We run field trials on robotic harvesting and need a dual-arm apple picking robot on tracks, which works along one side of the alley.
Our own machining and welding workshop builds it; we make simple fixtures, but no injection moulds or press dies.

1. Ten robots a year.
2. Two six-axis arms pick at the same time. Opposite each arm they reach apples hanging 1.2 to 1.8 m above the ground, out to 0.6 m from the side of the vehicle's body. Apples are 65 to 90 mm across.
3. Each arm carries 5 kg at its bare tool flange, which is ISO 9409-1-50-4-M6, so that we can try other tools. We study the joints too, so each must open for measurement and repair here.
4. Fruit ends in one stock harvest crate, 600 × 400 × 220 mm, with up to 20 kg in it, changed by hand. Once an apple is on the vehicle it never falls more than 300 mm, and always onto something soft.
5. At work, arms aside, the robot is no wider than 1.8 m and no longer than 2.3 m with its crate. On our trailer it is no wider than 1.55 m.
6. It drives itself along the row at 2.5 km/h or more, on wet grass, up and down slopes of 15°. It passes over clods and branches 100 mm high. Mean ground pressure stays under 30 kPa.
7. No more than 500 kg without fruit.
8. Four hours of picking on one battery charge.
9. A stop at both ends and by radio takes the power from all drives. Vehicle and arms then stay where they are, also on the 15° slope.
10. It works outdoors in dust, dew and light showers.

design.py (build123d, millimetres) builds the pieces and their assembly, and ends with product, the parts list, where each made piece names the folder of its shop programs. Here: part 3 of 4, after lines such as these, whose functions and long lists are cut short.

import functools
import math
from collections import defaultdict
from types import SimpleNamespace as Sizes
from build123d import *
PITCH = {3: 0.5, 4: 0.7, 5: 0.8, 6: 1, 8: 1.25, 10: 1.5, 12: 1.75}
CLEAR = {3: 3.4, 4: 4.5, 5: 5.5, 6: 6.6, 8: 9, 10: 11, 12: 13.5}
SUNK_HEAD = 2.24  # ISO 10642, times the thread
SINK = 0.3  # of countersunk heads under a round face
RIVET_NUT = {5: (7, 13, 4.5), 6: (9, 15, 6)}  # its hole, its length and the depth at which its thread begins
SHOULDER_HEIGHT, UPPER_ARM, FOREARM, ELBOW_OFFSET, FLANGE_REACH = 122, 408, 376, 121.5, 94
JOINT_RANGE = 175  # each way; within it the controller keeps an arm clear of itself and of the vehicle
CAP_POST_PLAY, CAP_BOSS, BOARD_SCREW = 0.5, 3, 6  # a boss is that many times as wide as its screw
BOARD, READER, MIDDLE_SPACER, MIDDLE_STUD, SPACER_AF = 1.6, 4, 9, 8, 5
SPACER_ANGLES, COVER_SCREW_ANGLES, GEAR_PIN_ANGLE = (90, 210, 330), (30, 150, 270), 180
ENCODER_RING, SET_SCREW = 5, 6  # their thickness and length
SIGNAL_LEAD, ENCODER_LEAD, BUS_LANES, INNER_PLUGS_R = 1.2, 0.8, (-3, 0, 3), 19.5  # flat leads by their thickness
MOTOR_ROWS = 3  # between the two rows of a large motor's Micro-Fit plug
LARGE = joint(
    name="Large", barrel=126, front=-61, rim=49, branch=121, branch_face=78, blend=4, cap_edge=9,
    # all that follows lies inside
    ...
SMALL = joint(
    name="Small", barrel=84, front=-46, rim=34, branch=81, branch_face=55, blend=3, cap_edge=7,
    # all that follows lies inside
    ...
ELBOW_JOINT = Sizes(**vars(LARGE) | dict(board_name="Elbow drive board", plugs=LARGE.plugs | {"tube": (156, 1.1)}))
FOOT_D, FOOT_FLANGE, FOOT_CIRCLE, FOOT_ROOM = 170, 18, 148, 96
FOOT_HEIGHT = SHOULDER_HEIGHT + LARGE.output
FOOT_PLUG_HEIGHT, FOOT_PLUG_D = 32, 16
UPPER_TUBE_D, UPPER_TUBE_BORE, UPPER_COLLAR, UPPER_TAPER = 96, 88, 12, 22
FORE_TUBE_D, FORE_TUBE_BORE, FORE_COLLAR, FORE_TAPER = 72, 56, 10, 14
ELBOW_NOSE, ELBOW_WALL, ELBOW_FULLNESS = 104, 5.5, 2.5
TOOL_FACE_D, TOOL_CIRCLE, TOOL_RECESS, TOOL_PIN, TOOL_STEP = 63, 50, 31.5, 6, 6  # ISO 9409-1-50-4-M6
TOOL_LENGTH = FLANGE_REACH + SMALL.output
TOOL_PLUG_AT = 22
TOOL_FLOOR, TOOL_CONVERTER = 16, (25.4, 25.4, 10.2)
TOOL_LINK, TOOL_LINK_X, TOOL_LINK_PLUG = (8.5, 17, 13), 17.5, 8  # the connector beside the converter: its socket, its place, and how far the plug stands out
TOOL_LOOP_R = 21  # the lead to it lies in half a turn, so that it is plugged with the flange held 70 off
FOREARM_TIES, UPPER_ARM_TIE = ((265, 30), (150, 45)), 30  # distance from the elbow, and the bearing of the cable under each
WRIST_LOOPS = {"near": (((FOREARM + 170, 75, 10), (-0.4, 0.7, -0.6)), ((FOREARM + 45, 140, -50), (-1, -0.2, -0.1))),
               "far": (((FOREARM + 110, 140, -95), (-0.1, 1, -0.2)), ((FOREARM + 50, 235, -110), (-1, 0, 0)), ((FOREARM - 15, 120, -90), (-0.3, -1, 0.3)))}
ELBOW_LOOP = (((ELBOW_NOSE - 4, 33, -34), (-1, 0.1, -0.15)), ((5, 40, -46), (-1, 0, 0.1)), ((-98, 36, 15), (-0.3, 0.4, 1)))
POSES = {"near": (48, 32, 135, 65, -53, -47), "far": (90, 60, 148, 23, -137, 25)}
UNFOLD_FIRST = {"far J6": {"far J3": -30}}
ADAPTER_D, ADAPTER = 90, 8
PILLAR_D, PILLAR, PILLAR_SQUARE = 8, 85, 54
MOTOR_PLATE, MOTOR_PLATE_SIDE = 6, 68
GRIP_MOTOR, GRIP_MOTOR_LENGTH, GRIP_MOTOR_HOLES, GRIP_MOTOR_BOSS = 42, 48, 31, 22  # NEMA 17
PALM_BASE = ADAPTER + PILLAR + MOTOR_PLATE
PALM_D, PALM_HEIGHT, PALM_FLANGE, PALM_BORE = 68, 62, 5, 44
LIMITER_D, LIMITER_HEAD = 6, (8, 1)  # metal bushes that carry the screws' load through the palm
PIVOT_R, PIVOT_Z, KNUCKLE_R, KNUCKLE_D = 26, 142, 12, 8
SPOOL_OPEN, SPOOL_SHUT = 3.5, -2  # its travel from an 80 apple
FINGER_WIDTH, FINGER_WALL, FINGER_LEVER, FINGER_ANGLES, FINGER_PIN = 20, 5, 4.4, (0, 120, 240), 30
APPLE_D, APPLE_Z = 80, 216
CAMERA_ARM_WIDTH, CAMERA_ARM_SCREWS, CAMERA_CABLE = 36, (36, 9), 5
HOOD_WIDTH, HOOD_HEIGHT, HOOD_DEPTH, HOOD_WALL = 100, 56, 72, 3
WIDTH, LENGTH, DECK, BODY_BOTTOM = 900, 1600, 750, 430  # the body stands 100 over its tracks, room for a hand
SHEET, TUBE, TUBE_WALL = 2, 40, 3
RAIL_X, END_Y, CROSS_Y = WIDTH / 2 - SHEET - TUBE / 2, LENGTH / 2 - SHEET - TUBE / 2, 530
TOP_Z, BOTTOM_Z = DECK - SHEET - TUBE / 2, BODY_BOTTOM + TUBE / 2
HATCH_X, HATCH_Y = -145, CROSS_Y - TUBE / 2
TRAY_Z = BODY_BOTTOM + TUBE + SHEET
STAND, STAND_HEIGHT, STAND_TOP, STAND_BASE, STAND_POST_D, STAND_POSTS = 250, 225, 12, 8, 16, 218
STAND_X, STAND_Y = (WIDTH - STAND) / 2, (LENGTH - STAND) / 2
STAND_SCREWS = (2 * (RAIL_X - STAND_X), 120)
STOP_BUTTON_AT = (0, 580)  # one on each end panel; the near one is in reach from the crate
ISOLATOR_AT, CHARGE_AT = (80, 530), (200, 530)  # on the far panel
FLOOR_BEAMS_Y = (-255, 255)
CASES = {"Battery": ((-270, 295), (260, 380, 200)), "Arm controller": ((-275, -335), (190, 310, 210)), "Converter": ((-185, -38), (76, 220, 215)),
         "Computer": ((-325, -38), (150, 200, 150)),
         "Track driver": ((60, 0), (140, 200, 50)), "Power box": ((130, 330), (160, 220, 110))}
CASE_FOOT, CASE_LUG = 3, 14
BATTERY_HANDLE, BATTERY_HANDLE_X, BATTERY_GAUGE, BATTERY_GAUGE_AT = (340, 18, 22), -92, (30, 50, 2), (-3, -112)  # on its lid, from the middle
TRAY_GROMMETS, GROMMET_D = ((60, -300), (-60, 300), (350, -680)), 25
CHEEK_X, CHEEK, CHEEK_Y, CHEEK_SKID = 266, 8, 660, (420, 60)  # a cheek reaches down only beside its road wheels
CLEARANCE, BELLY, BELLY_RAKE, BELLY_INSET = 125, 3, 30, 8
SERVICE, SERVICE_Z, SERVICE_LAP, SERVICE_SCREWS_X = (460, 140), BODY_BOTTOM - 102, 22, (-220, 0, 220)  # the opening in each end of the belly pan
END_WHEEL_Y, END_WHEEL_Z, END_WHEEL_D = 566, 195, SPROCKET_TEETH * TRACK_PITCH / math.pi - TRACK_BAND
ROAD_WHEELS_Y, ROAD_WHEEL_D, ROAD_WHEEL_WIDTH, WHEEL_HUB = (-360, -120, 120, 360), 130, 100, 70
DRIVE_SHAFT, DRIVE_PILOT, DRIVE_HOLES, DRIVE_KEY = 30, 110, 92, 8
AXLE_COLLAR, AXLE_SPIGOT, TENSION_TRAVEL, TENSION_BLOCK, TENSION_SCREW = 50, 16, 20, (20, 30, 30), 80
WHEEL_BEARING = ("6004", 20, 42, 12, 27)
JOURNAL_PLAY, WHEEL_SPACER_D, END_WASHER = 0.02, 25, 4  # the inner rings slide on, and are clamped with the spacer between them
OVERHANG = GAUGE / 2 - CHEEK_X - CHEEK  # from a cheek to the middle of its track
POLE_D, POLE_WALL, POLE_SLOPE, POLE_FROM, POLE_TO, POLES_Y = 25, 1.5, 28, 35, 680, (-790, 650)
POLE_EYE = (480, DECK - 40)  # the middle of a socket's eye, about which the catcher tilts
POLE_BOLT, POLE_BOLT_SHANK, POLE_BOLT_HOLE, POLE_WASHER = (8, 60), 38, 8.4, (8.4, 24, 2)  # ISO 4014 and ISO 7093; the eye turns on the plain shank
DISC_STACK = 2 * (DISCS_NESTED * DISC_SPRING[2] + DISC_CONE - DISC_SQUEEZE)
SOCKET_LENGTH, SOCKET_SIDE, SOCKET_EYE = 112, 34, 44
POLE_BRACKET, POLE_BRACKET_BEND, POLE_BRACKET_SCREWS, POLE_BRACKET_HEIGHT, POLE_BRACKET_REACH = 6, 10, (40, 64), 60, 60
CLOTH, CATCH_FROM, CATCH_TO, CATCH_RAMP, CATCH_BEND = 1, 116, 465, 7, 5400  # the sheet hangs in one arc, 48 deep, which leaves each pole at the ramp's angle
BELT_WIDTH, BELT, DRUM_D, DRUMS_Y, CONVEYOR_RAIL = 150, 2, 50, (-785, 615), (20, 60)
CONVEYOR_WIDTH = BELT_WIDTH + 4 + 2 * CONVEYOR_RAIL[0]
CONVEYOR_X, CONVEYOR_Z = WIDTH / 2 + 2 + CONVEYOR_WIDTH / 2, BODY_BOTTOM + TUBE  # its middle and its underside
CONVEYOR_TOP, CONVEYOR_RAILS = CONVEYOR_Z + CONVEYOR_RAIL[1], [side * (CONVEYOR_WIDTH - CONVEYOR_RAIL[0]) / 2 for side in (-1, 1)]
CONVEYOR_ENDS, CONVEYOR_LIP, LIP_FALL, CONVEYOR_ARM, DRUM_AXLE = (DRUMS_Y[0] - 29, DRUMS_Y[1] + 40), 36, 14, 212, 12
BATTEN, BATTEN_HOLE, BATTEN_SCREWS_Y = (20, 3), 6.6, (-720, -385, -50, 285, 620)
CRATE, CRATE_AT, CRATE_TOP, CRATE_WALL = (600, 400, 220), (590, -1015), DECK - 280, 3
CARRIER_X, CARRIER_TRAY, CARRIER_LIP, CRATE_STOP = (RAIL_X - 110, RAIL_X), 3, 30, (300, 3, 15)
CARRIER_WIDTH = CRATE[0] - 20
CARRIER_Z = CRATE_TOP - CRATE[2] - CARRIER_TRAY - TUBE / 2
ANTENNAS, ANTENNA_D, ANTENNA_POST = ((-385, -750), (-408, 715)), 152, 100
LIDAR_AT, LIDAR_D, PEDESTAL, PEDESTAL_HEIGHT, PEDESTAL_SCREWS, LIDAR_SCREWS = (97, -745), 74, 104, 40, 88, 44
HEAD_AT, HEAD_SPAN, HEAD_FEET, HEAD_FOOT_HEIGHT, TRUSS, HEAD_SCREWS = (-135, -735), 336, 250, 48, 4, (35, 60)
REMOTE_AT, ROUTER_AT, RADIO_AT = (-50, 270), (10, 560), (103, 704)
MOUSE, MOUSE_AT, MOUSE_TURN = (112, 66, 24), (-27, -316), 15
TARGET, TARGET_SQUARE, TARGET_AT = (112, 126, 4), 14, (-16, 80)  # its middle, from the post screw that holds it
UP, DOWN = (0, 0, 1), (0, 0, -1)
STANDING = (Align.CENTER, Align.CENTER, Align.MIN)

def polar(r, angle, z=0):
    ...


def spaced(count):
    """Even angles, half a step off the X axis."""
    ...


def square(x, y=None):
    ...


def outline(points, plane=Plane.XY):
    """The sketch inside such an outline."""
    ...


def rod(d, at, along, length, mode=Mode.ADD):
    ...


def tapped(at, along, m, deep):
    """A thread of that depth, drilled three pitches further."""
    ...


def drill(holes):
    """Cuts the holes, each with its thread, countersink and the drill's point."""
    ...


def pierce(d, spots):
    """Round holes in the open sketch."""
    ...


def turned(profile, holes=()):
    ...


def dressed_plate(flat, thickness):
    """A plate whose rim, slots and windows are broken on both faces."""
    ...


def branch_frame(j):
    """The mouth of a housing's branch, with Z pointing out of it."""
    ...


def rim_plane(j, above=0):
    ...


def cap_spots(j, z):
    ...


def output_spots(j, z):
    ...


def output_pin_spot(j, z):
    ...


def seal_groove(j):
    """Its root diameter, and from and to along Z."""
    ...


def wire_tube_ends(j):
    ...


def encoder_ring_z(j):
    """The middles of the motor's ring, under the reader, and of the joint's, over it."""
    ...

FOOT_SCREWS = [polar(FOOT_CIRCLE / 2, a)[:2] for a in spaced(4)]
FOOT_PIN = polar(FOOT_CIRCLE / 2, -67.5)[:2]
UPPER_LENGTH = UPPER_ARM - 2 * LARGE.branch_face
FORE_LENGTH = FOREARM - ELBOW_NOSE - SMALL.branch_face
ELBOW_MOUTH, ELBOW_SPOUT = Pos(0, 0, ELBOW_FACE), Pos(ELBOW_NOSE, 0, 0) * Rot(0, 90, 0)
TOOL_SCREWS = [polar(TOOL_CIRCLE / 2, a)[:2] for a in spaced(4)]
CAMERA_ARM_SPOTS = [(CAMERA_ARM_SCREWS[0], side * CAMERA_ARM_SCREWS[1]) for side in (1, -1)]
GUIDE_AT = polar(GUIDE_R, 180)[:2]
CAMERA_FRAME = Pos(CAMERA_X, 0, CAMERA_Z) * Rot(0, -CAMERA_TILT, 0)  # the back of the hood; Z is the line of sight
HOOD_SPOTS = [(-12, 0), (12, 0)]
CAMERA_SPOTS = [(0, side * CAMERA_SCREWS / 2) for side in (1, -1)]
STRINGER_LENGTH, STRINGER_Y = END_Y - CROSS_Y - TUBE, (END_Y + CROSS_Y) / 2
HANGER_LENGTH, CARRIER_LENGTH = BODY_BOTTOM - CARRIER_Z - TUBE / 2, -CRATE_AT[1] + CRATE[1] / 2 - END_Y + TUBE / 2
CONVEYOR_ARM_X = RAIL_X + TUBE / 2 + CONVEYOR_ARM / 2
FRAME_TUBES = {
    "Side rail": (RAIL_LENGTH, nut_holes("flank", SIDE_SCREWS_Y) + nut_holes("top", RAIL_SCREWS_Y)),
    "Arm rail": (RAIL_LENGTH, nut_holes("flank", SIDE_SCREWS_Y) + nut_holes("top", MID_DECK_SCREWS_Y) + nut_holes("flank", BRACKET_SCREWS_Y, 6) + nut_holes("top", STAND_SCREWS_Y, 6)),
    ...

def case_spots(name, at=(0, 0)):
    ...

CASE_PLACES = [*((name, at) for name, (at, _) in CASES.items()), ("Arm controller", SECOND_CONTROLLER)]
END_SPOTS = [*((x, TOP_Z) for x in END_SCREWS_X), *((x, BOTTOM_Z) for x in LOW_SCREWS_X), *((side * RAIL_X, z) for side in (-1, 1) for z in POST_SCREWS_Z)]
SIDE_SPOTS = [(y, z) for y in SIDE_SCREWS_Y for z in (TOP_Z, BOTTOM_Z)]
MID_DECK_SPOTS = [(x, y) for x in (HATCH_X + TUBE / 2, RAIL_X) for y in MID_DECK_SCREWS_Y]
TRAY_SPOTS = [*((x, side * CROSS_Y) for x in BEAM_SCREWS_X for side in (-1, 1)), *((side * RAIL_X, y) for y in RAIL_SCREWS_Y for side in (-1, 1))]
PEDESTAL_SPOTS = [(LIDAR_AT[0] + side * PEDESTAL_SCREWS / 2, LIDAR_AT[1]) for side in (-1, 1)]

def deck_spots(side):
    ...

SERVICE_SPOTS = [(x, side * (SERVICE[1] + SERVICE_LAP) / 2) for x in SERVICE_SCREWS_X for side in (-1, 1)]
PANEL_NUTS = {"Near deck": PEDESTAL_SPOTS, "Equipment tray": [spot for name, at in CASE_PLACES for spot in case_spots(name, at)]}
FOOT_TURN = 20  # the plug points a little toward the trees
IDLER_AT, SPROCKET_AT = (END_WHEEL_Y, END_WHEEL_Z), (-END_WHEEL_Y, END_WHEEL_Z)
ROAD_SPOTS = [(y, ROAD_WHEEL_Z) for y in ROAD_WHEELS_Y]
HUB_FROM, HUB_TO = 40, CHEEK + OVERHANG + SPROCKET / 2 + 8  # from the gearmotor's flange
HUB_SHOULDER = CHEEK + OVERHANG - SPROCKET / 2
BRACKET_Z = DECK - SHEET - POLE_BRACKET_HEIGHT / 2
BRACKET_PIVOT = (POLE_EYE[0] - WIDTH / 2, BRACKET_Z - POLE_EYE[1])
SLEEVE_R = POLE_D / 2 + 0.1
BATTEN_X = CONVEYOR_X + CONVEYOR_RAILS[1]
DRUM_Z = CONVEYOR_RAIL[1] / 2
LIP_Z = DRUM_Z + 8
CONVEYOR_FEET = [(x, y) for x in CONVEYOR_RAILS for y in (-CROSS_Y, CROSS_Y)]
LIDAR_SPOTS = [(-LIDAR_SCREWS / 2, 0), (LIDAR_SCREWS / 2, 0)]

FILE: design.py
LIDAR_THREADS = [tapped((*at, 0), UP, 4, 8) for at in LIDAR_SPOTS]


def make_lidar_pedestal():
    with BuildPart() as pedestal:
        with BuildSketch():
            RectangleRounded(PEDESTAL, PEDESTAL, 6)
        extrude(amount=8)
        for z, side, r in ((8, PEDESTAL - 4, 8), (PEDESTAL_HEIGHT, LIDAR_D + 6, 14)):
            with BuildSketch(Plane.XY.offset(z)):
                RectangleRounded(side, side, r)
        loft(ruled=True)
        for x, y in PEDESTAL_SPOTS:
            at = (x - LIDAR_AT[0], y - LIDAR_AT[1])
            rod(CLEAR[5], (*at, 0), UP, 8, Mode.SUBTRACT)
            with BuildSketch(Plane.XY.offset(8)):
                SlotCenterPoint((math.copysign(PEDESTAL / 2, at[0]), 0), at, 11)
            extrude(amount=PEDESTAL_HEIGHT, mode=Mode.SUBTRACT)
        for at in LIDAR_SPOTS:
            rod(SUNK_HEAD * 4 + 2 * SINK, (*at, 0), UP, PEDESTAL_HEIGHT - 6 - SINK, Mode.SUBTRACT)
            with Locations((*at, PEDESTAL_HEIGHT - 6 - SINK)):
                Cone(SUNK_HEAD * 2 + SINK, 1, SUNK_HEAD * 2 + SINK - 1, align=STANDING, mode=Mode.SUBTRACT)
            rod(CLEAR[4], (*at, 0), UP, PEDESTAL_HEIGHT, Mode.SUBTRACT)
    return pedestal.part


def make_lidar():
    return turned([(0, 0), (LIDAR_D / 2 - 1, 0), (LIDAR_D / 2 - 1, 24), (0, 24)], LIDAR_THREADS)


def make_lidar_crown():
    return turned([(0, 24), (LIDAR_D / 2, 24), (LIDAR_D / 2, 52, -9), (0, 52)])


HEAD_SPOTS = [(x, y + HEAD_SCREWS[0]) for x, y in square(HEAD_SCREWS[1])]
HEAD_THREADS = [tapped((*at, 0), UP, 4, 8) for at in HEAD_SPOTS]
HEAD_FEET_SPOTS = [(side * HEAD_FEET / 2, 0) for side in (-1, 1)]


def truss_flat():
    tip = HEAD_SPAN / 2
    with BuildSketch() as flat:
        add(outline([(-tip, -10, -4), (tip, -10, -4), (tip, 8, -4), (52, 86, -6), (-52, 86, -6), (-tip, 8, -4)]))
        for side in (-1, 1):
            for window in ([(58, 2), (98, 2), (88, 48), (58, 68)], [(107, 12), (142, 12), (99, 41)]):
                add(outline([(side * x, y, -2) for x, y in window]), mode=Mode.SUBTRACT)
        pierce(CLEAR[4], HEAD_SPOTS)
        pierce(CLEAR[6], HEAD_FEET_SPOTS)
    return flat.sketch


def make_sensor_truss():
    return dressed_plate(truss_flat(), TRUSS)


def make_position_sensor():
    with BuildPart() as sensor:
        extrude(outline([(-54, -24, 14), (54, -24, 14), (54, 94, -6), (-54, 94, -6)]), 32, dir=UP)
        chamfer(sensor.edges().group_by(Axis.Z)[-1], 2)
        with Locations((12, -24, 16)):
            Box(38, 6, 16, mode=Mode.SUBTRACT)
        for y in (20, 45, 70):
            rod(12, (-66, y, 15), (1, 0, 0), 132)
        drill(HEAD_THREADS)
    return sensor.part


MAGNET_FOOT_THREADS = [tapped((0, 0, HEAD_FOOT_HEIGHT), DOWN, 6, 12)]


def make_magnetic_foot():
    return turned([(0, 0), (39, 0), (39, 9, -3), (14, 14), (8, 22), (8, HEAD_FOOT_HEIGHT), (0, HEAD_FOOT_HEIGHT)], MAGNET_FOOT_THREADS)


def make_remote():
    with BuildPart() as remote:
        with BuildSketch():
            RectangleRounded(165, 225, 14)
        extrude(amount=48)
        fillet(remote.edges().group_by(Axis.Z)[-1], 6)
        with Locations((-14, 0, 48)):
            Box(105, 165, 4, mode=Mode.SUBTRACT)
        for y in (-70, 70):
            rod(26, (60, y, 48), UP, 5)
            rod(8, (60, y, 48), UP, 24)
    return remote.part


def make_mouse():
    length, width, height = MOUSE
    with BuildPart() as mouse:
        for angle in (0, 25, 50, 75):
            size, z, _ = polar(1, angle)
            with BuildSketch(Plane.XY.offset(z * height)):
                Ellipse(size * length / 2, size * width / 2)
        loft()
    return mouse.part


def make_router():
    with BuildPart() as router:
        with BuildSketch():
            RectangleRounded(120, 140, 8)
        extrude(amount=26)
        for x, lean in ((-48, 0), (-16, -0.1), (16, 0), (48, 0.25)):
            rod(8, (x, 60, 20), (lean, 0, 1), 95)
    return router.part


def make_radio_antenna():
    return turned([(0, 0), (24, 0), (24, 34, -12), (5, 38), (4, 60), (2, 62), (2, 130), (0, 130)])


# ================================================================ where everything goes
places, bodies, fasteners = defaultdict(list), defaultdict(list, frame=[]), {}
joins, joints, couples, loops, stops, slings, drives, tools, cables = [], [], [], [], [], [], [], [], []
FLIP = Rot(180, 0, 0)
STANDARDS = {"Cap screw": "ISO4762", "Countersunk screw": "ISO10642", "Button screw": "ISO7380", "Hexagon bolt": "ISO4017", "Set screw": "ISO4026"}
# screws of the running gear and the body that are bought with a patch of thread lock; the others get it from the bottle, unless they bear on plastic
LOCKED = ("Cap screw M8x20", "Hexagon bolt M12x30", "Button screw M5x12", "Button screw M5x16", "Button screw M6x12", "Button screw M6x20")
SEALED = ("Cap screw M3x40", "Cap screw M4x50")  # the screws of the joints' caps are bought with a sealing coat under the head, and a nylon patch that locks them


def put(piece, at, body="frame"):
    places[piece].append(at)
    copy = f"{piece}-{len(places[piece])}"
    bodies[body].append(copy)
    return copy


def spot(at, point=(0, 0, 0)):
    return [round(v, 4) for v in (at * Pos(*point)).position]


def way(at, along=UP):
    return [round(v, 7) for v in ((at * Pos(*along)).position - at.position).normalized()]


def step(copies, at=Pos(), along=UP, travel=150, **more):
    return {"put": [copies] if isinstance(copies, str) else list(copies), "from": way(at, along), "travel": travel, **more}


def group(name, steps):
    return {"group": name, "steps": steps}


def join(how, first, *others):
    joins.extend([first, other, how] for other in others)


def screws(kind, m, length, frames, body="frame", sunk_by=0):
    """Screws with their heads toward each frame's Z; gives the steps that drive them."""
    piece, steps = f"{kind} M{m}x{length}", {}
    piece += ", thread lock" if piece in LOCKED else ", sealed head, nylon lock patch" if piece in SEALED else ""
    fasteners[piece] = {"bought": f"{STANDARDS[kind]} M{m}x{length}", "finish": "stainless steel" if kind == "Button screw" else "zinc steel"}
    for at in frames:
        steps.setdefault(tuple(way(at)), step([], at, UP, length + sunk_by + 2))["put"].append(put(piece, at, body))
    return list(steps.values())


def rivet_nuts(holder, frames, kind="Frame", m=5):
    """Rivet nuts, set in a coated piece from each frame's Z; gives their steps."""
    steps = {}
    for at in frames:
        nut = put(f"{kind} rivet nut M{m}", at)
        join("crimp", holder, nut)
        steps.setdefault(tuple(way(at)), step([], at, UP, RIVET_NUT[m][1] + 2))["put"].append(nut)
    return list(steps.values())


def on(at, spots, z=0, turned_by=Pos()):
    return [at * Pos(p[0], p[1], z) * turned_by for p in spots]


def seam_dowel(j, mouth, body, socket):
    """Presses the dowel into a socket, on the bench."""
    at = mouth * Pos(j.neck / 2 - SINK - j.seam_pin[1], 0, -j.key_at) * Rot(0, 90, 0)
    pin = put(f"{j.name} seam dowel", at, body)
    join("press", socket, pin)
    return step(pin, at, UP, j.seam_pin[1] + 2)


def ring_screws(j, mouth, body):
    frames = [mouth * Rot(0, 0, a) * Pos(j.neck / 2 - SINK, 0, -j.socket_depth / 2) * Rot(0, 90, 0) for a in spaced(j.ring_screws)]
    return screws("Countersunk screw", j.ring_screw, j.ring_screw_length, frames, body)


def band(piece, mouth, body, *carriers):
    copy = put(piece, mouth, body)
    join("glue", copy, *carriers)
    return {"put": [copy], "in_place": "wound"}


def hinge(name, parent, child, at, axis=UP, **more):
    joints.append({"name": name, "type": "hinge", "on": parent, "moves": child, "at": spot(at), "axis": way(at, axis), **more})


def cable(d, through, finish="black rubber"):
    cables.append({"d": d, "finish": finish, "through": through})


def through(body, at, *points):
    return [[body, spot(at, point), way(at, along)] for point, along in points]


def backward(route):
    return [[body, point, [-v for v in along]] for body, point, along in route[::-1]]


def abreast(body, at, *points):
    """The three leads of the bus, side by side along Y."""
    return [through(body, at * Pos(0, y, 0), *points) for y in BUS_LANES]


def bus(j, start, *ways, end):
    """Both poles and the flat signal lead, from the plugs of one board to those of the next."""
    for d, colour, first, *middle, last in zip((j.bus, j.bus, SIGNAL_LEAD), ("red", "black", "yellow"), start, *ways, end):
        cable(d, sum(middle, first) + backward(last), f"{colour} plastic")


def wire_module(j, at, out_at, own, driven):
    """Lays the leads of motor, brake and encoders; gives the ways of the bus out by the branch and by the tube."""
    out, inward, top = (1, 0, 0), (-1, 0, 0), j.board + BOARD
    lane = lambda angle, *points: through(own, at * Rot(0, 0, angle), *points)
    wall = lambda d: (j.room - d) / 2 - 0.5  # leads rise between the drive and the barrel

    def over_edge(plug, d, y=0, above=0, down_y=None):
        angle, high = j.plugs[plug]
        z = top + high + above
        return lane(angle, ((j.plug_circle / 2, y, z), out), ((wall(d), y if down_y is None else down_y, z - wall(d) + j.plug_circle / 2), DOWN))

    def rise(angle, d, r, z, y=0, spread=0):
        bend = 3.2 * d
        return lane(angle, ((r, y, z), out), ((wall(d) - bend, y, z), out), ((wall(d), spread, z + bend), UP))

    def down_tube(plug, x, y, plug_y):
        (angle, high), bend = j.plugs[plug], 3.3 * j.bus
        return lane(angle, ((INNER_PLUGS_R, plug_y, top + high), inward), ((x + bend, y, top + high), inward), ((x, y, top + high - bend), DOWN))

    for k, colour in zip((-1, 0, 1), ("red", "white", "blue")):  # the cores leave the sleeve in a ring, and rise side by side
        for row in (n - (j.cores - 1) / 2 for n in range(j.cores)):
            y, z, _ = polar(j.core / 2 / math.sin(math.pi / 3 / j.cores), 90 - 120 * (k + row / j.cores))
            lane_y = (k * j.cores + row) * j.core
            start = rise(j.lead_angle, j.core, j.stator / 2 - 2, j.lead_z + z, y, lane_y)
            cable(j.core, start + backward(over_edge("motor", j.core, BUS_LANES[k + 1], row * MOTOR_ROWS, lane_y)), f"{colour} plastic")
    for plug, d, r, z, colour in (("brake", SIGNAL_LEAD, j.brake_d / 2, j.cover_top + j.brake_height - 3, "black"), ("encoder", ENCODER_LEAD, j.carrier / 2 - 0.3, j.reader + READER / 2, "grey")):
        cable(d, rise(j.plugs[plug][0], d, r, z) + backward(over_edge(plug, d)), f"{colour} plastic")
    leads, bend = (("branch", j.bus, -j.poles / 2), ("branch", j.bus, j.poles / 2), ("branch signal", SIGNAL_LEAD, 0)), 3.3 * j.bus
    by_branch = [over_edge(plug, d, plug_y) + lane(0, ((wall(d), y, bend), DOWN), ((wall(d) + bend, y, 0), out)) for (plug, d, plug_y), y in zip(leads, BUS_LANES)]
    by_tube = [*(down_tube("tube", -0.4 * j.bus, side * 0.55 * j.bus, side * j.poles / 2) for side in (-1, 1)), down_tube("tube signal", 0.3 * j.bus + 1, 0, 0)]
    return by_branch, [route + through(driven, out_at, ((0, k * (j.bus + 0.2), j.output - j.web), DOWN)) for k, route in enumerate(by_tube, -1)]


def bearing(piece, at, turning, still):
    return [put(f"{piece} inner ring", at, turning), put(f"{piece} outer ring", at, still)]

def module(name, j, at, out_at, own, driven, housing_moves, stands_at):
    """One joint module: its housing at `at` on the body own, its output at out_at on the body driven, stands_at degrees from its home."""
    rotor, size = f"{name} rotor", j.name
    piece = lambda what, where=at, body=own: put(f"{size} {what}", where, body)
    housing, carrier, cover, stator = (piece(p) for p in ("housing", "motor carrier", "bearing cover", "stator"))
    shaft, magnets, wave, hub, disc, fast_ring = (piece(p, at, rotor) for p in ("rotor shaft", "rotor", "wave generator", "brake hub", "brake disc", "motor encoder ring"))
    flexspline, flange, tube = (piece(p, out_at, driven) for p in ("flexspline", "output flange", "wire tube"))
    slow_at = at * Rot(0, 0, 180)  # its screw looks out over the low side of the rim
    slow_ring, seal = piece("joint encoder ring", slow_at, driven), piece("O-ring", out_at * Pos(0, 0, sum(seal_groove(j)[1:]) / 2), driven)
    gear_pin = piece("gear dowel", at * Pos(polar(j.gear_circle / 2, GEAR_PIN_ANGLE, j.seat + j.pin_depth - j.gear_pin[1])))
    output_pin = piece("gear dowel", out_at * Pos(output_pin_spot(j, j.output - j.web)), driven)
    set_screw = lambda where, r, z, body: screws("Set screw", 3, SET_SCREW, [where * Pos(r + SET_SCREW, 0, z) * Rot(0, 90, 0)], body, j.encoder_ring / 2 - r - SET_SCREW)
    spline, brake, reader, cap = (piece(p) for p in ("circular spline", "brake", "encoder reader", "cap"))
    board, gasket = put(j.board_name, at * Pos(0, 0, j.board), own), piece("cap gasket", at * Location(rim_plane(j)))
    front, rear = (bearing(f"{size} rotor bearing", at * Pos(0, 0, z), rotor, own) for z in (j.front_bearing, j.rear_bearing))
    circle = lambda d, angles: [polar(d / 2, a) for a in angles]
    lower, middle = ([put(kind, at * Rot(0, 0, a) * Pos(j.spacer_circle / 2, 0, z) * Rot(0, 0, 30), own) for a in SPACER_ANGLES]
                     for kind, z in ((f"{size} brake spacer", j.brake_top), ("Encoder spacer", j.reader + READER)))
    wave_nut = piece("wave nut", at * Pos(0, 0, j.wave[1]) * FLIP, rotor)
    join("glue", shaft, magnets)
    join("press", shaft, front[0], rear[0])
    join("press", carrier, front[1])  # the rear outer ring floats in its cover
    join("press", flange, output_pin)
    lead_at = at * Rot(0, 0, j.lead_angle) * Pos(0, 0, j.lead_z) * Rot(0, 90, 0)
    sleeve = piece("lead sleeve", lead_at)
    join("glue", carrier, stator, sleeve)
    mouths = [piece("cable bush", out_at * where, driven) for where in (Pos(0, 0, j.output - j.web) * FLIP, Pos(0, 0, wire_tube_ends(j)[1]))]
    join("glue", tube, flange, *mouths)  # on a mandrel, true to the flange's pilot; with the set screw slack the tube comes out with the flange
    join("glue", housing, gasket)

    parent, child = (driven, own) if housing_moves else (own, driven)
    hinge(name, parent, child, at, range=[-JOINT_RANGE - stands_at, JOINT_RANGE - stands_at], **({"after": UNFOLD_FIRST[name]} if name in UNFOLD_FIRST else {}))
    hinge(rotor, own, rotor, at)
    couples.append({"follows": rotor, "drive": name, "ratio": j.ratio if housing_moves else -j.ratio, "between": [wave, flexspline], "unit": True})
    # stretched out with 5 kg and the gripper, a shoulder holds about 125 N m: over its gear's rated torque, under the 140 that it may average; with an apple, about 80
    drives.append({"joint": name, "by": [stator, magnets], "rated": j.rated, "peak": j.peak, "speed": j.speed, "brake": True})

    by_branch, by_tube = wire_module(j, at, out_at, own, driven)
    fast_z, slow_z = encoder_ring_z(j)

    build = group(name, [
        step(housing), step(gear_pin, at, DOWN, 30), seam_dowel(j, at * branch_frame(j), own, housing),
        group(f"{name} drive", [
            step(carrier), step(stator, at), step(sleeve, lead_at, UP, 15),
            group(f"{name} spindle", [step(shaft), step(magnets, at), step(front, at, DOWN), step(rear, at)]), step(f"@{name} spindle", at),
            step(cover, at), step([brake, disc, hub], at),
            *screws("Cap screw", 3, j.cover_screw_length, on(at, circle(j.spacer_circle, COVER_SCREW_ANGLES), j.brake_top), own), step(lower, at, UP, 20),
            step(fast_ring, at), *set_screw(at, j.shaft_end / 2 - j.flat, fast_z, rotor),
            step(wave, at, DOWN, 40), step(wave_nut, at, DOWN, 10), step([spline, flexspline], at, DOWN)]),
        step(f"@{name} drive", at, DOWN),  # the flanges of gear and carrier are laid in sealant
        *screws("Cap screw", j.gear_screw, j.gear_screw_length, on(at, circle(j.gear_circle, spaced(j.gear_screws)), j.gear_flange[0], FLIP), own),
        group(f"{name} output", [step(flange), step(output_pin, at, UP, 20), {"put": [seal], "in_place": "opened"}, step(tube, at, UP, 20), step(mouths[0], at, DOWN, 20), step(mouths[1], at, UP, 20)]),
        step(f"@{name} output", at, DOWN), *screws("Cap screw", j.out_screw, j.out_screw_length, on(out_at, output_spots(j, 0), j.output - j.web, FLIP), driven),
        step([reader, slow_ring], at, UP, 40), step(middle, at, UP, 20), *set_screw(slow_at, j.tube[0] / 2, slow_z, driven), step(board, at, UP, 40),
        *screws("Cap screw", 3, BOARD_SCREW, on(at, circle(j.spacer_circle, SPACER_ANGLES), j.board + BOARD), own)])
    close = [step(gasket, at, UP, 50), step(cap, at, UP, 50), *screws("Cap screw", j.cap_screw, j.cap_screw_length, on(at, cap_spots(j, 0), j.cap_head), own, j.top - j.cap_head)]
    return Sizes(name=name, j=j, at=at, mouth=at * branch_frame(j), out=out_at * Pos(0, 0, j.output), housing=housing, build=build, close=close,
                 by_branch=by_branch, by_tube=by_tube, own=own, driven=driven)


def seam(m, holder, arriving, along, cover):
    """Closes the seam at a module's output: the dust ring, the part that comes, the ring of screws and the band over them."""
    dust = put(f"{m.j.name} dust ring", m.out, m.driven)
    join("glue", dust, holder)
    first = [step(dust, m.out, UP if along == UP else DOWN, 30)]
    return [*first, step(arriving, m.out, along, 60), *ring_screws(m.j, m.out, m.driven), band(cover, m.out, m.driven, holder)]


def gripper(side, at, body):
    """The cage, the three-finger hand and the camera on a tool flange; gives their steps."""
    spool_body, motor_body, top = f"{side} spool", f"{side} grip motor", ADAPTER + PILLAR
    adapter, pin = put("Gripper adapter", at, body), put("Flange pin", at * Pos(-TOOL_CIRCLE / 2, 0, 0), body)
    pillars = [put("Gripper pillar", p, body) for p in on(at, square(PILLAR_SQUARE), ADAPTER)]
    motor_at = at * Pos(0, 0, top)
    plate_, motor, screw = put("Motor plate", motor_at, body), put("Gripper motor", motor_at, body), put("Gripper screw", motor_at, motor_body)
    guide, stop = put("Guide pin", motor_at * Pos(*GUIDE_AT, 0), body), put("Stop tube", motor_at * Pos(0, 0, 2), body)
    spool, palm = put("Finger spool", at * Pos(0, 0, PIVOT_Z), spool_body), put("Palm", at * Pos(0, 0, PALM_BASE), body)
    limiters = [put("Compression limiter", p, body) for p in on(at, square(PILLAR_SQUARE), PALM_BASE)]
    join("press", palm, *limiters)  # knurled
    join("press", adapter, pin)
    join("press", plate_, guide)
    join("glue", motor, stop)
    hinge(motor_body, body, motor_body, at, range=[-SPOOL_OPEN * 360 / PITCH[6], -SPOOL_SHUT * 360 / PITCH[6]])
    joints.append({"name": f"{side} grip", "type": "slide", "on": body, "moves": spool_body, "at": spot(at, (0, 0, PIVOT_Z)), "axis": way(at), "range": [SPOOL_SHUT, SPOOL_OPEN]})
    couples.append({"follows": f"{side} grip", "drive": motor_body, "ratio": -PITCH[6] / 360, "between": [spool, screw]})
    stops.extend([{"joint": f"{side} grip", "at": SPOOL_OPEN, "between": [spool, palm]}, {"joint": f"{side} grip", "at": SPOOL_SHUT, "between": [spool, stop]}])
    drives.append({"joint": motor_body, "by": [motor, screw], "rated": 0.3, "peak": 0.45, "speed": 2400})
    fingers = []
    for k, angle in enumerate(FINGER_ANGLES, 1):
        name, radial = f"{side} finger {k}", at * Rot(0, 0, angle)
        finger, pad = (put(piece, radial * Rot(90, 0, 0), name) for piece in ("Finger", "Finger pad"))
        pivot = put("Finger pin", radial * Pos(PIVOT_R, FINGER_PIN / 2, PIVOT_Z) * Rot(90, 0, 0), body)
        join("glue", finger, pad)
        join("press", palm, pivot)
        hinge(name, body, name, radial * Pos(PIVOT_R, 0, PIVOT_Z), (0, 1, 0), range=[-10, 16])
        loops.append({"between": [spool_body, name], "at": spot(radial, (KNUCKLE_R, 0, PIVOT_Z)), "axis": way(radial, (0, 1, 0)), "type": "slot", "along": way(radial, (1, 0, 0))})
        fingers += [group(name, [step(finger), step(pad, radial, (-1, 0, 0), 30)]), step(f"@{name}", radial, (1, 0, 0), 50), step(pivot, radial, (0, 1, 0), 50)]
    lens = at * CAMERA_FRAME
    arm, hood, camera = put("Camera arm", at, body), put("Camera hood", lens, body), put("Depth camera", lens * Pos(0, 0, HOOD_WALL + 1), body)
    foot_inserts, top_inserts = [put("Insert", p, body) for p in on(at, CAMERA_ARM_SPOTS, ADAPTER, FLIP)], [put("Insert", p, body) for p in on(lens, HOOD_SPOTS)]
    join("press", arm, *foot_inserts, *top_inserts)  # knurled, and melted in
    return [
        group(f"{side} cage", [
            step(adapter), step(pin, at, DOWN, 20), step(pillars, at, UP, 20),
            group(f"{side} camera", [step(arm), step(foot_inserts, at, DOWN, 12), step(top_inserts, lens, UP, 12), step(hood, lens, UP, 30),
                                     *screws("Countersunk screw", 4, 10, on(lens, HOOD_SPOTS, HOOD_WALL + 1), body), step(camera, lens, UP, 80),
                                     *screws("Cap screw", 3, 8, on(lens, CAMERA_SPOTS, 0, FLIP), body)]), step(f"@{side} camera", at, UP, 90),
            *screws("Countersunk screw", 4, 16, on(at, square(PILLAR_SQUARE) + CAMERA_ARM_SPOTS, 0, FLIP), body)]),
        step(f"@{side} cage", at, UP, 30), *screws("Cap screw", 6, 16, on(at, TOOL_SCREWS, ADAPTER), body),
        group(f"{side} hand", [
            step(plate_), step(guide, at, UP, 20), step([motor, screw], at, DOWN, 80), *screws("Countersunk screw", 3, 10, on(motor_at, square(GRIP_MOTOR_HOLES), MOTOR_PLATE), body),
            step(stop, at, UP, 70), step(spool, at, UP, 30), step(palm, at, UP, 70), step(limiters, at, UP, 70)]),
        step(f"@{side} hand", at, UP, 60), *screws("Cap screw", 4, 20, on(at, square(PILLAR_SQUARE), PALM_BASE + PALM_FLANGE + LIMITER_HEAD[1]), body), *fingers]


def arm(side, base, stand_top):
    """One arm on its stand, in the angles of POSES; gives its steps."""
    swing, lean, bend, wrist1, wrist2, wrist3 = POSES[side]
    link = ["frame", *(f"{side} {name}" for name in ("shoulder", "upper arm", "forearm", "wrist 1", "wrist 2", "hand"))]
    into = lambda j, mouth: mouth * Pos(0, 0, -j.output)
    under = lambda j, out_at: out_at * Pos(0, 0, j.output) * branch_frame(j).inverse()
    foot_at = base * Rot(0, 0, FOOT_TURN)
    out = into(LARGE, foot_at * Pos(0, 0, FOOT_HEIGHT))
    j1 = module(f"{side} J1", LARGE, out * Rot(0, 0, swing - FOOT_TURN), out, link[1], link[0], True, swing - FOOT_TURN)
    out = into(LARGE, j1.mouth)
    j2 = module(f"{side} J2", LARGE, out * Rot(0, 0, 180 - lean), out, link[2], link[1], True, -lean)
    at = j2.at * Pos(UPPER_ARM, 0, 0) * Rot(0, 0, 180)
    j3 = module(f"{side} J3", ELBOW_JOINT, at, at * Rot(0, 0, bend - 180), link[2], link[3], False, bend)
    elbow_at = j3.out * ELBOW_MOUTH.inverse()
    at = elbow_at * Pos(FOREARM, 0, 0) * Rot(0, 180, 0)
    j4 = module(f"{side} J4", SMALL, at, at * Rot(0, 0, 180 + wrist1), link[3], link[4], False, wrist1)
    at = under(SMALL, at * Rot(0, 0, 180 + wrist1))
    j5 = module(f"{side} J5", SMALL, at, at * Rot(0, 0, 180 - wrist2), link[4], link[5], False, -wrist2)
    at = under(SMALL, at * Rot(0, 0, 180 - wrist2))
    j6 = module(f"{side} J6", SMALL, at, at * Rot(0, 0, 180 - wrist3), link[5], link[6], False, -wrist3)
    flange_at, spout = j6.out * Pos(0, 0, -TOOL_LENGTH), elbow_at * ELBOW_SPOUT
    upper_at, fore_at = j2.mouth * Pos(0, 0, UPPER_LENGTH / 2), spout * Pos(0, 0, FORE_LENGTH / 2)
    plug_at, tool_plug_at, hand = foot_at * Pos(0, -LARGE.neck / 2, FOOT_PLUG_HEIGHT) * Rot(90, 0, 0), flange_at * Pos(-SMALL.neck / 2, 0, TOOL_PLUG_AT) * Rot(0, -90, 0), flange_at * FLIP
    foot, socket, plug = put("Foot", foot_at), put("Base socket", plug_at), put("Base plug", plug_at)
    upper, elbow, fore = put("Upper arm tube", upper_at, link[2]), put("Elbow", elbow_at, link[3]), put("Forearm tube", fore_at, link[3])
    flange, tool_socket = put("Tool flange", flange_at, link[6]), put("Tool socket", tool_plug_at, link[6])
    converter, hand_steps = put("Tool converter", flange_at * Pos(0, 0, TOOL_FLOOR), link[6]), gripper(side, hand, link[6])
    link_at = flange_at * Pos(TOOL_LINK_X, (TOOL_LINK_PLUG - TOOL_LINK[1]) / 2, TOOL_FLOOR + TOOL_LINK[2] / 2)
    connector = [put(piece, link_at, link[6]) for piece in ("Tool lead socket", "Tool lead plug")]
    join("glue", flange, converter, connector[0])  # with silicone, which peels off for service
    tools.append({"on": flange, "at": spot(flange_at), "payload_kg": 5})

    bus(LARGE, j1.by_tube, end=abreast("frame", plug_at * Rot(0, 0, 90), ((0, 0, -10), DOWN), ((0, 0, 18 - LARGE.neck / 2), DOWN)))
    bus(LARGE, j1.by_branch, end=j2.by_tube)
    bus(LARGE, j2.by_branch, abreast(link[2], upper_at * Rot(0, 0, 90), ((0, 0, 0), UP)), end=j3.by_branch)
    bus(SMALL, j3.by_tube, abreast(link[3], elbow_at, ((52, 0, 2), (1, 0, -0.1)), ((ELBOW_NOSE, 0, 0), (1, 0, 0))), end=j4.by_branch)
    bus(SMALL, j4.by_tube, end=j5.by_branch)
    bus(SMALL, j5.by_tube, end=j6.by_branch)
    loop = lambda k: through(link[6], flange_at, *((polar(TOOL_LOOP_R - 2 * k, a, TOOL_FLOOR + z), polar(1, a + 90)) for a, z in ((130, 16), (200, 14), (270, 10))))
    bus(SMALL, j6.by_tube, [loop(k) for k in (1, 0, -1)], end=[through(link[6], link_at, ((0, -TOOL_LINK_PLUG, z), (0, -1, 0))) for z in BUS_LANES])
    from_socket = lambda z: through(link[6], link_at, ((0, TOOL_LINK[1], z), (0, 1, 0)))
    for z, colour in zip(BUS_LANES, ("red", "black")):
        cable(SMALL.bus, from_socket(z) + through(link[6], flange_at, ((3, TOOL_CONVERTER[1] / 2, TOOL_PLUG_AT + z), (0, -1, 0))), f"{colour} plastic")
    cable(SIGNAL_LEAD, from_socket(BUS_LANES[2]) + through(link[6], flange_at, ((0, 25, TOOL_PLUG_AT + 2), (-1, 0, 0)), ((-20, 12, TOOL_PLUG_AT), (0, -1, 0)))
          + through(link[6], tool_plug_at, ((0, 2.2, -7), UP)), "yellow plastic")
    cable(3, through(link[6], flange_at, ((-TOOL_CONVERTER[0] / 2, 0, TOOL_PLUG_AT), (-1, 0, 0))) + through(link[6], tool_plug_at, ((0, 0, -7), UP)))
    cable(3, through(link[6], tool_plug_at, ((0, 0, 14), UP)) + through(link[6], hand, ((-66, 0, 0), UP), ((-50, 0, 46), (0.6, 0, 1)), ((-GRIP_MOTOR / 2, 0, 58), (1, 0, 0))))
    tie_frames = [*(elbow_at * Pos(x, 0, 0) * Rot(0, 90, 0) * Rot(0, 0, turn_by) for x, turn_by in FOREARM_TIES), j3.at * Pos(UPPER_ARM / 2, 0, 0) * Rot(0, 90, 0) * Rot(0, 0, UPPER_ARM_TIE)]
    ties = [put("Forearm tie", at, link[3]) for at in tie_frames[:2]] + [put("Upper arm tie", tie_frames[2], link[2])]
    for tie, tube in zip(ties, (fore, fore, upper)):
        join("tie", tie, tube)
    tied = lambda body, at, tube, along: through(body, at, ((tube / 2 + CAMERA_CABLE / 2 + 0.3, 0, 0), along))
    outside = (through(link[6], hand * CAMERA_FRAME, ((-12.5, 30, 16), (-1, 0, 0))) + through(link[6], hand, ((62, 62, 50), (-1, 0.4, -0.8)))
               + through(link[3], elbow_at, *WRIST_LOOPS[side], ((FOREARM - 62, 30, -44), (-1, -0.35, 0.35)))
               + tied(link[3], tie_frames[0], FORE_TUBE_D, DOWN) + tied(link[3], tie_frames[1], FORE_TUBE_D, DOWN) + through(link[3], elbow_at, *ELBOW_LOOP)
               + through(link[2], j3.at, ((-10, 108, -52), (1, 0.1, 0.3)), ((110, 52, -48), (1, -0.4, 0))) + tied(link[2], tie_frames[2], UPPER_TUBE_D, UP) + through(link[2], j3.at, ((UPPER_ARM - 125, 45, -62), (1, 0.4, -0.6))))
    tube_seam = lambda j, mouth, body, cover, *under: [*ring_screws(j, mouth, body), band(cover, mouth, body, *under)]
    dowel = put("Ball pin", foot_at * Pos(*FOOT_PIN, FOOT_FLANGE)) if side == "near" else put("Foot pin", foot_at * Pos(*FOOT_PIN, -8))
    join("rests", dowel, foot) if side == "near" else join("press", dowel, stand_top)
    steps = [
        group(f"{side} foot", [step(foot), seam_dowel(LARGE, j1.out, "frame", foot)]),
        *(step(copy, travel=30) for copy in ((f"@{side} foot", dowel) if side == "near" else (dowel, f"@{side} foot"))), *screws("Countersunk screw", 8, 30, on(foot_at, FOOT_SCREWS, FOOT_FLANGE)), step(socket, plug_at, UP, 20),
        group(f"{side} arm", [
            j1.build, step(f"@{j1.name}"),
            j2.build, *seam(j2, j1.housing, f"@{j2.name}", UP, "Large band"), *j2.close,
            step(upper, j2.mouth, UP, 30), *tube_seam(LARGE, j2.mouth, link[2], "Upper arm band", j2.housing, upper),
            j3.build, step(f"@{j3.name}", j2.mouth, UP, 30), *tube_seam(LARGE, j3.mouth, link[2], "Upper arm band", j3.housing, upper),
            group(f"{side} forearm", [
                step(elbow), seam_dowel(LARGE, j3.out, link[3], elbow), seam_dowel(SMALL, spout, link[3], elbow),
                step(fore, spout, UP, 30), *tube_seam(SMALL, spout, link[3], "Forearm band", elbow, fore),
                j4.build, step(f"@{j4.name}", spout, UP, 30), *tube_seam(SMALL, j4.mouth, link[3], "Wrist band", j4.housing, fore)]),
            *seam(j3, elbow, f"@{side} forearm", DOWN, "Large band"), *j3.close, *j4.close,
            j5.build, *seam(j4, j5.housing, f"@{j5.name}", DOWN, "Small band"), *j5.close,
            j6.build, *seam(j5, j6.housing, f"@{j6.name}", DOWN, "Small band"),
            group(f"{side} flange", [step(flange), seam_dowel(SMALL, j6.out, link[6], flange), step(tool_socket, tool_plug_at, UP, 12), step(converter, flange_at, UP, 40),
                                     step(connector, flange_at, UP, 40)]),  # the plug is on the last joint's lead, and is pushed home before the seam is closed
            *seam(j6, flange, f"@{side} flange", DOWN, "Flange band"), *j6.close, *hand_steps, *({"put": [tie], "in_place": "tied"} for tie in ties)]),
        *seam(j1, foot, f"@{side} arm", UP, "Foot band"), *j1.close, step(plug, plug_at, UP, 30)]  # a cap goes on when the bus lead from the last seam is plugged in under it
    return Sizes(steps=steps, plug=through("frame", plug_at, ((0, 0, 76), UP)), outside=outside)


def floor_route(*points):
    """A run of cable on the vehicle, through points that it passes smoothly."""
    p = [Vector(*q) for q in points]
    return [["frame", list(q), list((b - a).normalized())] for a, q, b in zip([p[0], *p], p, [*p[1:], p[-1]])]


def welded_frame():
    east = Rot(0, 0, 90)
    belly = put("Belly pan", east)
    steps, cheeks = [step(belly)], []
    for side in SIDES.values():
        cheeks.append(put("Cheek", side))
        block = put("Tension block", side * Pos(END_WHEEL_Y - AXLE_COLLAR / 2 - 40, END_WHEEL_Z, CHEEK))
        join("weld", cheeks[-1], belly, block)
        steps += [step(cheeks[-1], side, UP, 30), step(block, side, UP, 30)]
    rails = {}
    for level, z in (("bottom", BOTTOM_Z), ("top", TOP_Z)):
        ends = [put(f"{level.capitalize()} end beam", Rot(0, 0, a) * Pos(0, -END_Y, z)) for a in (0, 180)]
        crosses = [put("Cross beam", Pos(0, y, z)) for y in (-CROSS_Y, CROSS_Y)]
        sides = [put("Side rail", Pos(-RAIL_X, 0, z) * Rot(0, 0, -90)), put("Arm rail" if level == "top" else "Side rail", Pos(RAIL_X, 0, z) * east)]
        for rail in sides:
            join("weld", rail, *ends, *crosses)
        rails[level] = Sizes(ends=ends, crosses=crosses, sides=sides)
    low, high = rails["bottom"], rails["top"]
    posts = [put("Corner post", Pos(x * RAIL_X, y * END_Y, (TOP_Z + BOTTOM_Z) / 2) * Rot(0, 0, 90 + 90 * y) * Rot(0, -90, 0)) for x in (-1, 1) for y in (-1, 1)]
    stringers = [put("Stand stringer", Pos(STAND_X - STAND_SCREWS[0] / 2, y * STRINGER_Y, TOP_Z) * Rot(0, 0, 90 * y)) for y in (-1, 1)]
    hatch = put("Hatch stringer", Pos(HATCH_X + TUBE / 2, 0, TOP_Z) * east)
    hangers = [put("Crate hanger", Pos(x, -END_Y, BODY_BOTTOM - HANGER_LENGTH / 2) * Rot(0, 0, 180) * Rot(0, -90, 0)) for x in CARRIER_X]
    arms = [put("Crate arm", Pos(x, TUBE / 2 - END_Y - CARRIER_LENGTH / 2, CARRIER_Z) * east) for x in CARRIER_X]
    floor = [put("Floor beam", Pos(0, y, BOTTOM_Z)) for y in FLOOR_BEAMS_Y]
    belt_arms = [put("Conveyor arm", Pos(CONVEYOR_ARM_X, y, BOTTOM_Z)) for y in (-CROSS_Y, CROSS_Y)]
    join("weld", low.sides[1], *belt_arms)
    tray_at = Pos(*CRATE_AT, CARRIER_Z + TUBE / 2) * east
    tray, crate_stops = put("Crate tray", tray_at), [put("Crate stop", tray_at * Pos(0, side * (CARRIER_WIDTH - CRATE_STOP[1]) / 2, CARRIER_TRAY)) for side in (-1, 1)]
    for k in (0, 1):
        join("weld", cheeks[k], *low.crosses, *floor)
        join("weld", low.sides[k], *floor)
        join("weld", low.sides[k], *posts[2 * k:2 * k + 2])
        join("weld", high.sides[k], *posts[2 * k:2 * k + 2])
        join("weld", stringers[k], high.ends[k], high.crosses[k])
        join("weld", hatch, high.crosses[k])
        join("weld", hangers[k], (low.ends[0], low.sides[1])[k], arms[k])
        join("weld", tray, arms[k], crate_stops[k])
    steps += [step(c, travel=60) for c in (low.crosses + floor, low.sides, low.ends, posts, high.sides, high.ends, high.crosses, stringers, hatch)]
    steps += [step(hangers, along=(0, -1, 0), travel=60), step(arms, along=(0, -1, 0), travel=60), step(tray, travel=40), step(crate_stops, travel=40), step(belt_arms, along=(1, 0, 0), travel=60)]
    for name, (_, holes) in FRAME_TUBES.items():
        for k, at in enumerate(places[name], 1):
            for m, (size, _, _) in RIVET_NUT.items():
                steps += rivet_nuts(f"{name}-{k}", [at * Location(Plane(h["at"], z_dir=-Vector(h["along"]))) for h in holes if h["d"] == size], m=m)
    return tray, steps + rivet_nuts(belly, [p for at in SERVICE_PLACES for p in on(at, SERVICE_SPOTS)])


SERVICE_PLACES = [Rot(0, 0, a) * Pos(0, BELLY_INSET - CHEEK_Y, SERVICE_Z) * Location(Plane.XZ) for a in (0, 180)]
SIDES = {"tree": Pos(CHEEK_X, 0, 0) * Location(Plane.YZ), "aisle": Rot(0, 0, 180) * Pos(CHEEK_X, 0, 0) * Location(Plane.YZ)}


def running_gear(side, at):
    """One track with its gearmotor, sprocket, road wheels and idler; the two sides are alike, turned end for end."""
    drive_at, name = at * Pos(*SPROCKET_AT), f"{side} sprocket"
    motor, shaft, hub = put("Gearmotor", drive_at), put("Gearmotor shaft", drive_at, name), put("Sprocket hub", drive_at, name)
    sprocket, washer = put("Sprocket", drive_at * Pos(0, 0, HUB_SHOULDER), name), put("Hub washer", drive_at * Pos(0, 0, HUB_TO), name)
    track = put("Rubber track", at * Pos(0, 0, CHEEK + OVERHANG))
    join("weld", hub, sprocket)
    joints.append({"name": name, "type": "hinge", "on": "frame", "moves": name, "at": spot(drive_at, (0, 0, CHEEK + OVERHANG)), "axis": [1, 0, 0]})
    drives.append({"joint": name, "by": [motor, shaft], "rated": 90, "peak": 250, "speed": 450, "brake": True})
    along = lambda *v: [a - b for a, b in zip(spot(at, v), spot(at))]
    drive = [{"put": [motor, shaft], "path": [along(0, 0, -150), along(0, SERVICE_Z - END_WHEEL_Z, 0), along(-320, 0, 0)]},  # through the service opening
             *screws("Cap screw", 8, 20, on(drive_at, square(DRIVE_HOLES), CHEEK)),
             group(name, [step(hub), step(sprocket, at, UP, 30)]), step(f"@{name}", at, UP, 80), step(washer, at, UP, 10), *screws("Cap screw", 8, 20, on(drive_at, [(0, 0)], HUB_TO + END_WASHER), name)]
    wheels = []
    for k, centre in enumerate([*ROAD_SPOTS, IDLER_AT], 1):
        piece, body = ("Idler", f"{side} idler") if centre is IDLER_AT else ("Road wheel", f"{side} road wheel {k}")
        axle_at = at * Pos(*centre, CHEEK)
        middle = axle_at * Pos(0, 0, OVERHANG)
        axle, wheel = put("Stub axle", axle_at), put(piece, middle, body)
        inboard, outboard = (bearing("Wheel bearing", middle * Pos(0, 0, z), "frame", body) for z in (-WHEEL_HUB / 2, WHEEL_HUB / 2 - WHEEL_BEARING[3]))
        join("press", wheel, inboard[1], outboard[1])
        joints.append({"name": body, "type": "hinge", "on": "frame", "moves": body, "at": spot(middle), "axis": [1, 0, 0]})
        couples.append({"follows": body, "drive": name, "between": [wheel, sprocket], "belt": track})
        wheels += [step(axle, at, UP, 20), step(put("Axle washer", axle_at * Pos(0, 0, -CHEEK - 3)), at, DOWN, 10), *screws("Hexagon bolt", 12, 30, on(axle_at, [(0, 0)], -CHEEK - 3, FLIP)),
                   group(body, [step(wheel), step(inboard, at, DOWN, 40), step(put("Wheel spacer", middle), at, UP, 80), step(outboard, at, UP, 40)]), step(f"@{body}", at, UP, 100),
                   step(put("Wheel washer", middle * Pos(0, 0, WHEEL_HUB / 2)), at, UP, 10), *screws("Cap screw", 8, 20, on(middle, [(0, 0)], WHEEL_HUB / 2 + END_WASHER))]
    pusher = at * Pos(END_WHEEL_Y - AXLE_COLLAR / 2, END_WHEEL_Z, CHEEK + TENSION_BLOCK[2] / 2) * Rot(0, -90, 0)
    drive += [{"put": [track], "in_place": "wound"},  # an endless track, levered over the wheels while the idler is slid back
              step(put("Tension nut", pusher * Pos(0, 0, 40 + TENSION_BLOCK[0] / 2)), pusher, UP, 10),
              *screws("Hexagon bolt", 10, TENSION_SCREW, [pusher * Pos(0, 0, TENSION_SCREW)])]
    return through("frame", drive_at, ((0, 46, -230 - 22), DOWN)), wheels, drive


def screwed(piece, at, spots, travel=40, path=None):
    """A panel with its own rivet nuts, laid on from its outer side and screwed down."""
    copy, steps = put(piece, at), []
    if piece in PANEL_NUTS:
        steps, copy = [group(piece.lower(), [step(copy), *rivet_nuts(copy, on(at, PANEL_NUTS[piece], SHEET), "Panel")])], f"@{piece.lower()}"
    return [*steps, {"put": [copy], "path": path} if path else step(copy, at, UP, travel), *screws("Button screw", 5, 12, on(at, spots, SHEET))]


def bay_and_panels():
    floor = Pos(0, 0, TRAY_Z - SHEET)
    steps = screwed("Equipment tray", floor, TRAY_SPOTS, path=[[0, 0, 15], [-WIDTH - 20, 0, 0]])
    grommets = [put("Grommet", p) for p in on(floor, TRAY_GROMMETS)]
    steps.append(step(grommets, travel=10))
    for name, at in sorted(CASE_PLACES, key=lambda case: abs(case[1][0])):
        unit, lid = [put(name, Pos(*at, TRAY_Z))], Pos(*at, TRAY_Z + CASES[name][1][2])
        if name == "Battery":
            unit += [put("Battery handle", lid * Pos(BATTERY_HANDLE_X, 0)), put("Battery gauge", lid * Pos(*BATTERY_GAUGE_AT))]
        steps += [{"put": unit, "path": [[0, 0, 10], [math.copysign(620, at[0]), 0, 0]]}, *screws("Button screw", 5, 16, on(Pos(), case_spots(name, at), TRAY_Z + CASE_FOOT))]
    end, flank, deck = Pos(0, SHEET - LENGTH / 2, 0) * Location(Plane.XZ), Pos(WIDTH / 2 - SHEET, 0, 0) * Location(Plane.YZ), Pos(0, 0, DECK - SHEET)
    far = Rot(0, 0, 180) * end
    steps += screwed("Near panel", end, END_SPOTS, travel=10) + screwed("Far panel", far, END_SPOTS) + screwed("Tree panel", flank, SIDE_SPOTS, travel=CONVEYOR_ARM + 10) + screwed("Aisle panel", Rot(0, 0, 180) * flank, SIDE_SPOTS)
    for wall, where, front, back in (*((wall, STOP_BUTTON_AT, "Stop button", "Stop contact block") for wall in (end, far)),
                                     (far, ISOLATOR_AT, "Isolator knob", "Isolator block"), (far, CHARGE_AT, "Charge socket", "Charge socket nut")):
        at = wall * Pos(*where)
        steps += [step(put(front, at), at, UP, 40), step(put(back, at), at, DOWN, 40)]
    for at in SERVICE_PLACES:
        steps += screwed("Service panel", at, SERVICE_SPOTS)
    return steps + screwed("Near deck", deck, deck_spots(-1)) + screwed("Far deck", deck, deck_spots(1)) + screwed("Middle deck", deck, MID_DECK_SPOTS)


def stand(side, at):
    top = at * Pos(0, 0, STAND_HEIGHT - STAND_TOP)
    stand_top = put("Stand top", top)
    steps = [group(f"{side} stand", [step(put("Stand base", at)), step([put("Stand post", p) for p in on(at, square(STAND_POSTS), STAND_BASE)], travel=20),
                                     *screws("Countersunk screw", 8, 20, on(at, square(STAND_POSTS), 0.2, FLIP))]),
             step(f"@{side} stand", travel=20), *screws("Cap screw", 6, 25, on(at, square(*STAND_SCREWS), STAND_BASE)), step(stand_top, travel=20)]
    heads = on(top, square(STAND_POSTS), STAND_TOP)
    if side == "near":
        steps.append(step(put("Calibration plate", heads[1]), travel=10))
        heads[1] = heads[1] * Pos(0, 0, TARGET[2])
    return stand_top, steps + screws("Cap screw", 8, 25, heads)


def conveyor():
    """The belt along the tree side, which takes the fruit from under the sheet to the crate at 0.3 m/s."""
    at = Pos(CONVEYOR_X, 0, CONVEYOR_Z)
    frame, belt = put("Conveyor frame", at), put("Conveyor belt", at)
    drum, roller = (put(f"Conveyor {name}", at * Pos(0, y, DRUM_Z) * Rot(0, 90, 0), f"belt {name}") for name, y in zip(("drum", "roller"), DRUMS_Y))
    for name, y in zip(("belt drum", "belt roller"), DRUMS_Y):
        hinge(name, "frame", name, at * Pos(0, y, DRUM_Z), (1, 0, 0))
    couples.append({"follows": "belt roller", "drive": "belt drum", "between": [roller, drum], "belt": belt})
    drives.append({"joint": "belt drum", "by": [frame, drum], "rated": 2, "peak": 4, "speed": 720})
    pad = put("Flank pad", Pos(WIDTH / 2, 0, 0) * Location(Plane.YZ))
    join("glue", pad, "Tree panel-1")
    lip_at = at * Pos(0, CONVEYOR_ENDS[0], LIP_Z) * Rot(math.degrees(math.atan2(LIP_FALL, CONVEYOR_LIP)), 0, 0)
    lip_pad = put("Lip pad", lip_at)
    join("glue", lip_pad, frame)
    return [step([frame, drum, roller, belt], along=(1, 0, 0), travel=CONVEYOR_ARM), *screws("Button screw", 6, 12, on(at, CONVEYOR_FEET, -TUBE_WALL, FLIP)), step(pad, along=(1, 0, 0), travel=30),
            step(lip_pad, lip_at, UP, 30)]


def catcher_drop():
    """How far the catcher tilts down, until the far pole's sleeve lies on the belt's tail guard."""
    reach, fall = CONVEYOR_X + CONVEYOR_WIDTH / 2 - CONVEYOR_RAIL[0] - POLE_EYE[0], POLE_EYE[1] - CONVEYOR_TOP - APPLE_D
    return round(POLE_SLOPE + math.degrees(math.atan2(fall, reach) - math.asin((SLEEVE_R + CLOTH) / math.hypot(reach, fall))), 1)

def catcher():
    """It tilts on the eyes of its poles, and the chute ends its way up. With the batten off it folds upright for transport."""
    frames = [Pos(POLE_EYE[0], y, POLE_EYE[1]) * Rot(0, -POLE_SLOPE, 0) for y in POLES_Y]
    chute, batten_at = put("Chute", Pos()), Pos(BATTEN_X, 0, CONVEYOR_TOP + CLOTH) * Rot(0, 0, 90)
    steps = [step(chute, travel=30), step(put("Batten", batten_at), along=(1, 0, 0), travel=30), *screws("Button screw", 5, 12, on(batten_at, [(y, 0) for y in BATTEN_SCREWS_Y], BATTEN[1]))]
    sheet, poles = put("Catch sheet", frames[0] * Pos((CATCH_FROM + CATCH_TO) / 2, 0, 0) * Rot(0, 0, 90), "catcher"), []
    sleeves = [put("Sleeve", at * Rot(0, 90, 0) * Rot(0, 0, side * (90 - CATCH_RAMP)), "catcher") for at, side in zip(frames, (1, -1))]
    join("sew", sheet, *sleeves)
    for y, at in zip(POLES_Y, frames):
        bracket_at, tube_at = Pos(WIDTH / 2, y + SOCKET_SIDE / 2, BRACKET_Z) * Rot(-90, 0, 0), at * Rot(0, 90, 0)
        socket, pole, cap = (put(piece, where, "catcher") for piece, where in (("Pole socket", at), ("Pole", tube_at), ("Pole cap", tube_at * Pos(0, 0, POLE_TO))))
        bracket, outside, inside = put("Pole bracket", bracket_at), bracket_at * Pos(*BRACKET_PIVOT, -SOCKET_SIDE) * FLIP, bracket_at * Pos(*BRACKET_PIVOT, POLE_BRACKET)
        join("glue", pole, socket)
        join("press", pole, cap)
        steps += [step(bracket, travel=80), *screws("Button screw", 6, 20, [bracket_at * Pos(POLE_BRACKET, BRACKET_Z - TOP_Z, z) * Rot(0, 90, 0) for z in POLE_BRACKET_SCREWS]),
                  step(socket, travel=120), step(put("Pole washer", outside), outside, UP, 10), step(put("Pole bolt", outside * Pos(0, 0, POLE_WASHER[2])), outside, UP, POLE_BOLT[1] + 2),
                  step(put("Disc spring stack", inside), inside, UP, 25), step(put("Pole nut", inside * Pos(0, 0, DISC_STACK)), inside, UP, 20), step(pole, tube_at, UP, 100)]
        poles.append(cap)
    hinge("catcher tilt", "frame", "catcher", frames[0], (0, 1, 0), range=[0, catcher_drop()], holds_by=["Pole socket-1", "Pole bracket-1"])
    stops.append({"joint": "catcher tilt", "at": catcher_drop(), "between": [sleeves[1], "Conveyor frame-1"]})
    slings.append([chute, "frame", "catcher"])
    join("sew", sheet, chute)
    return steps + [group("cloth", [step(sheet), *(step(sleeve, frames[0], (1, 0, 0), CATCH_TO) for sleeve in sleeves)]), step("@cloth", frames[0], (1, 0, 0), POLE_TO), step(poles, frames[0], (1, 0, 0), 30)]


def deck_gear():
    near, far, middle, steps = "Near deck-1", "Far deck-1", "Middle deck-1", []
    for at, deck in zip(ANTENNAS, (near, far)):
        mount, antenna = put("Antenna mount", Pos(*at, DECK)), put("GNSS antenna", Pos(*at, DECK + ANTENNA_POST))
        join("magnet", mount, deck)
        steps += [step(mount, travel=20), step(antenna, travel=20)]
    low, high = Pos(*LIDAR_AT, DECK), Pos(*LIDAR_AT, DECK + PEDESTAL_HEIGHT)
    steps += [step(put("Lidar pedestal", low), travel=20)]
    steps = [*steps[:-1], group("lidar", [steps[-1], step([put("Lidar", high), put("Lidar crown", high)], travel=20), *screws("Countersunk screw", 4, 12, on(high, LIDAR_SPOTS, -6, FLIP))]),
             step("@lidar", travel=20), *screws("Cap screw", 5, 20, on(Pos(), PEDESTAL_SPOTS, DECK + 8))]
    head = Pos(*HEAD_AT, DECK + HEAD_FOOT_HEIGHT)
    feet = [put("Magnetic foot", p) for p in on(head, HEAD_FEET_SPOTS, -HEAD_FOOT_HEIGHT)]
    join("magnet", near, *feet)
    steps += [group("position sensor", [step(put("Sensor truss", head)), step(put("Position sensor", head * Pos(0, 0, TRUSS)), travel=20), *screws("Cap screw", 4, 10, on(head, HEAD_SPOTS, 0, FLIP)),
                                        step(feet, along=DOWN, travel=20), *screws("Button screw", 6, 12, on(head, HEAD_FEET_SPOTS, TRUSS))]), step("@position sensor", travel=20)]
    for piece, at, deck, how in (("Radio remote", REMOTE_AT, middle, "rests"), ("Router", ROUTER_AT, far, "magnet"), ("Radio antenna", RADIO_AT, far, "magnet")):
        copy = put(piece, Pos(*at, DECK))
        join(how, copy, deck)
        steps.append(step(copy, travel=20))
    mouse = put("Mouse", Pos(*MOUSE_AT, DECK) * Rot(0, 0, MOUSE_TURN))
    join("rests", mouse, middle)
    return steps + [step(mouse, travel=20)]
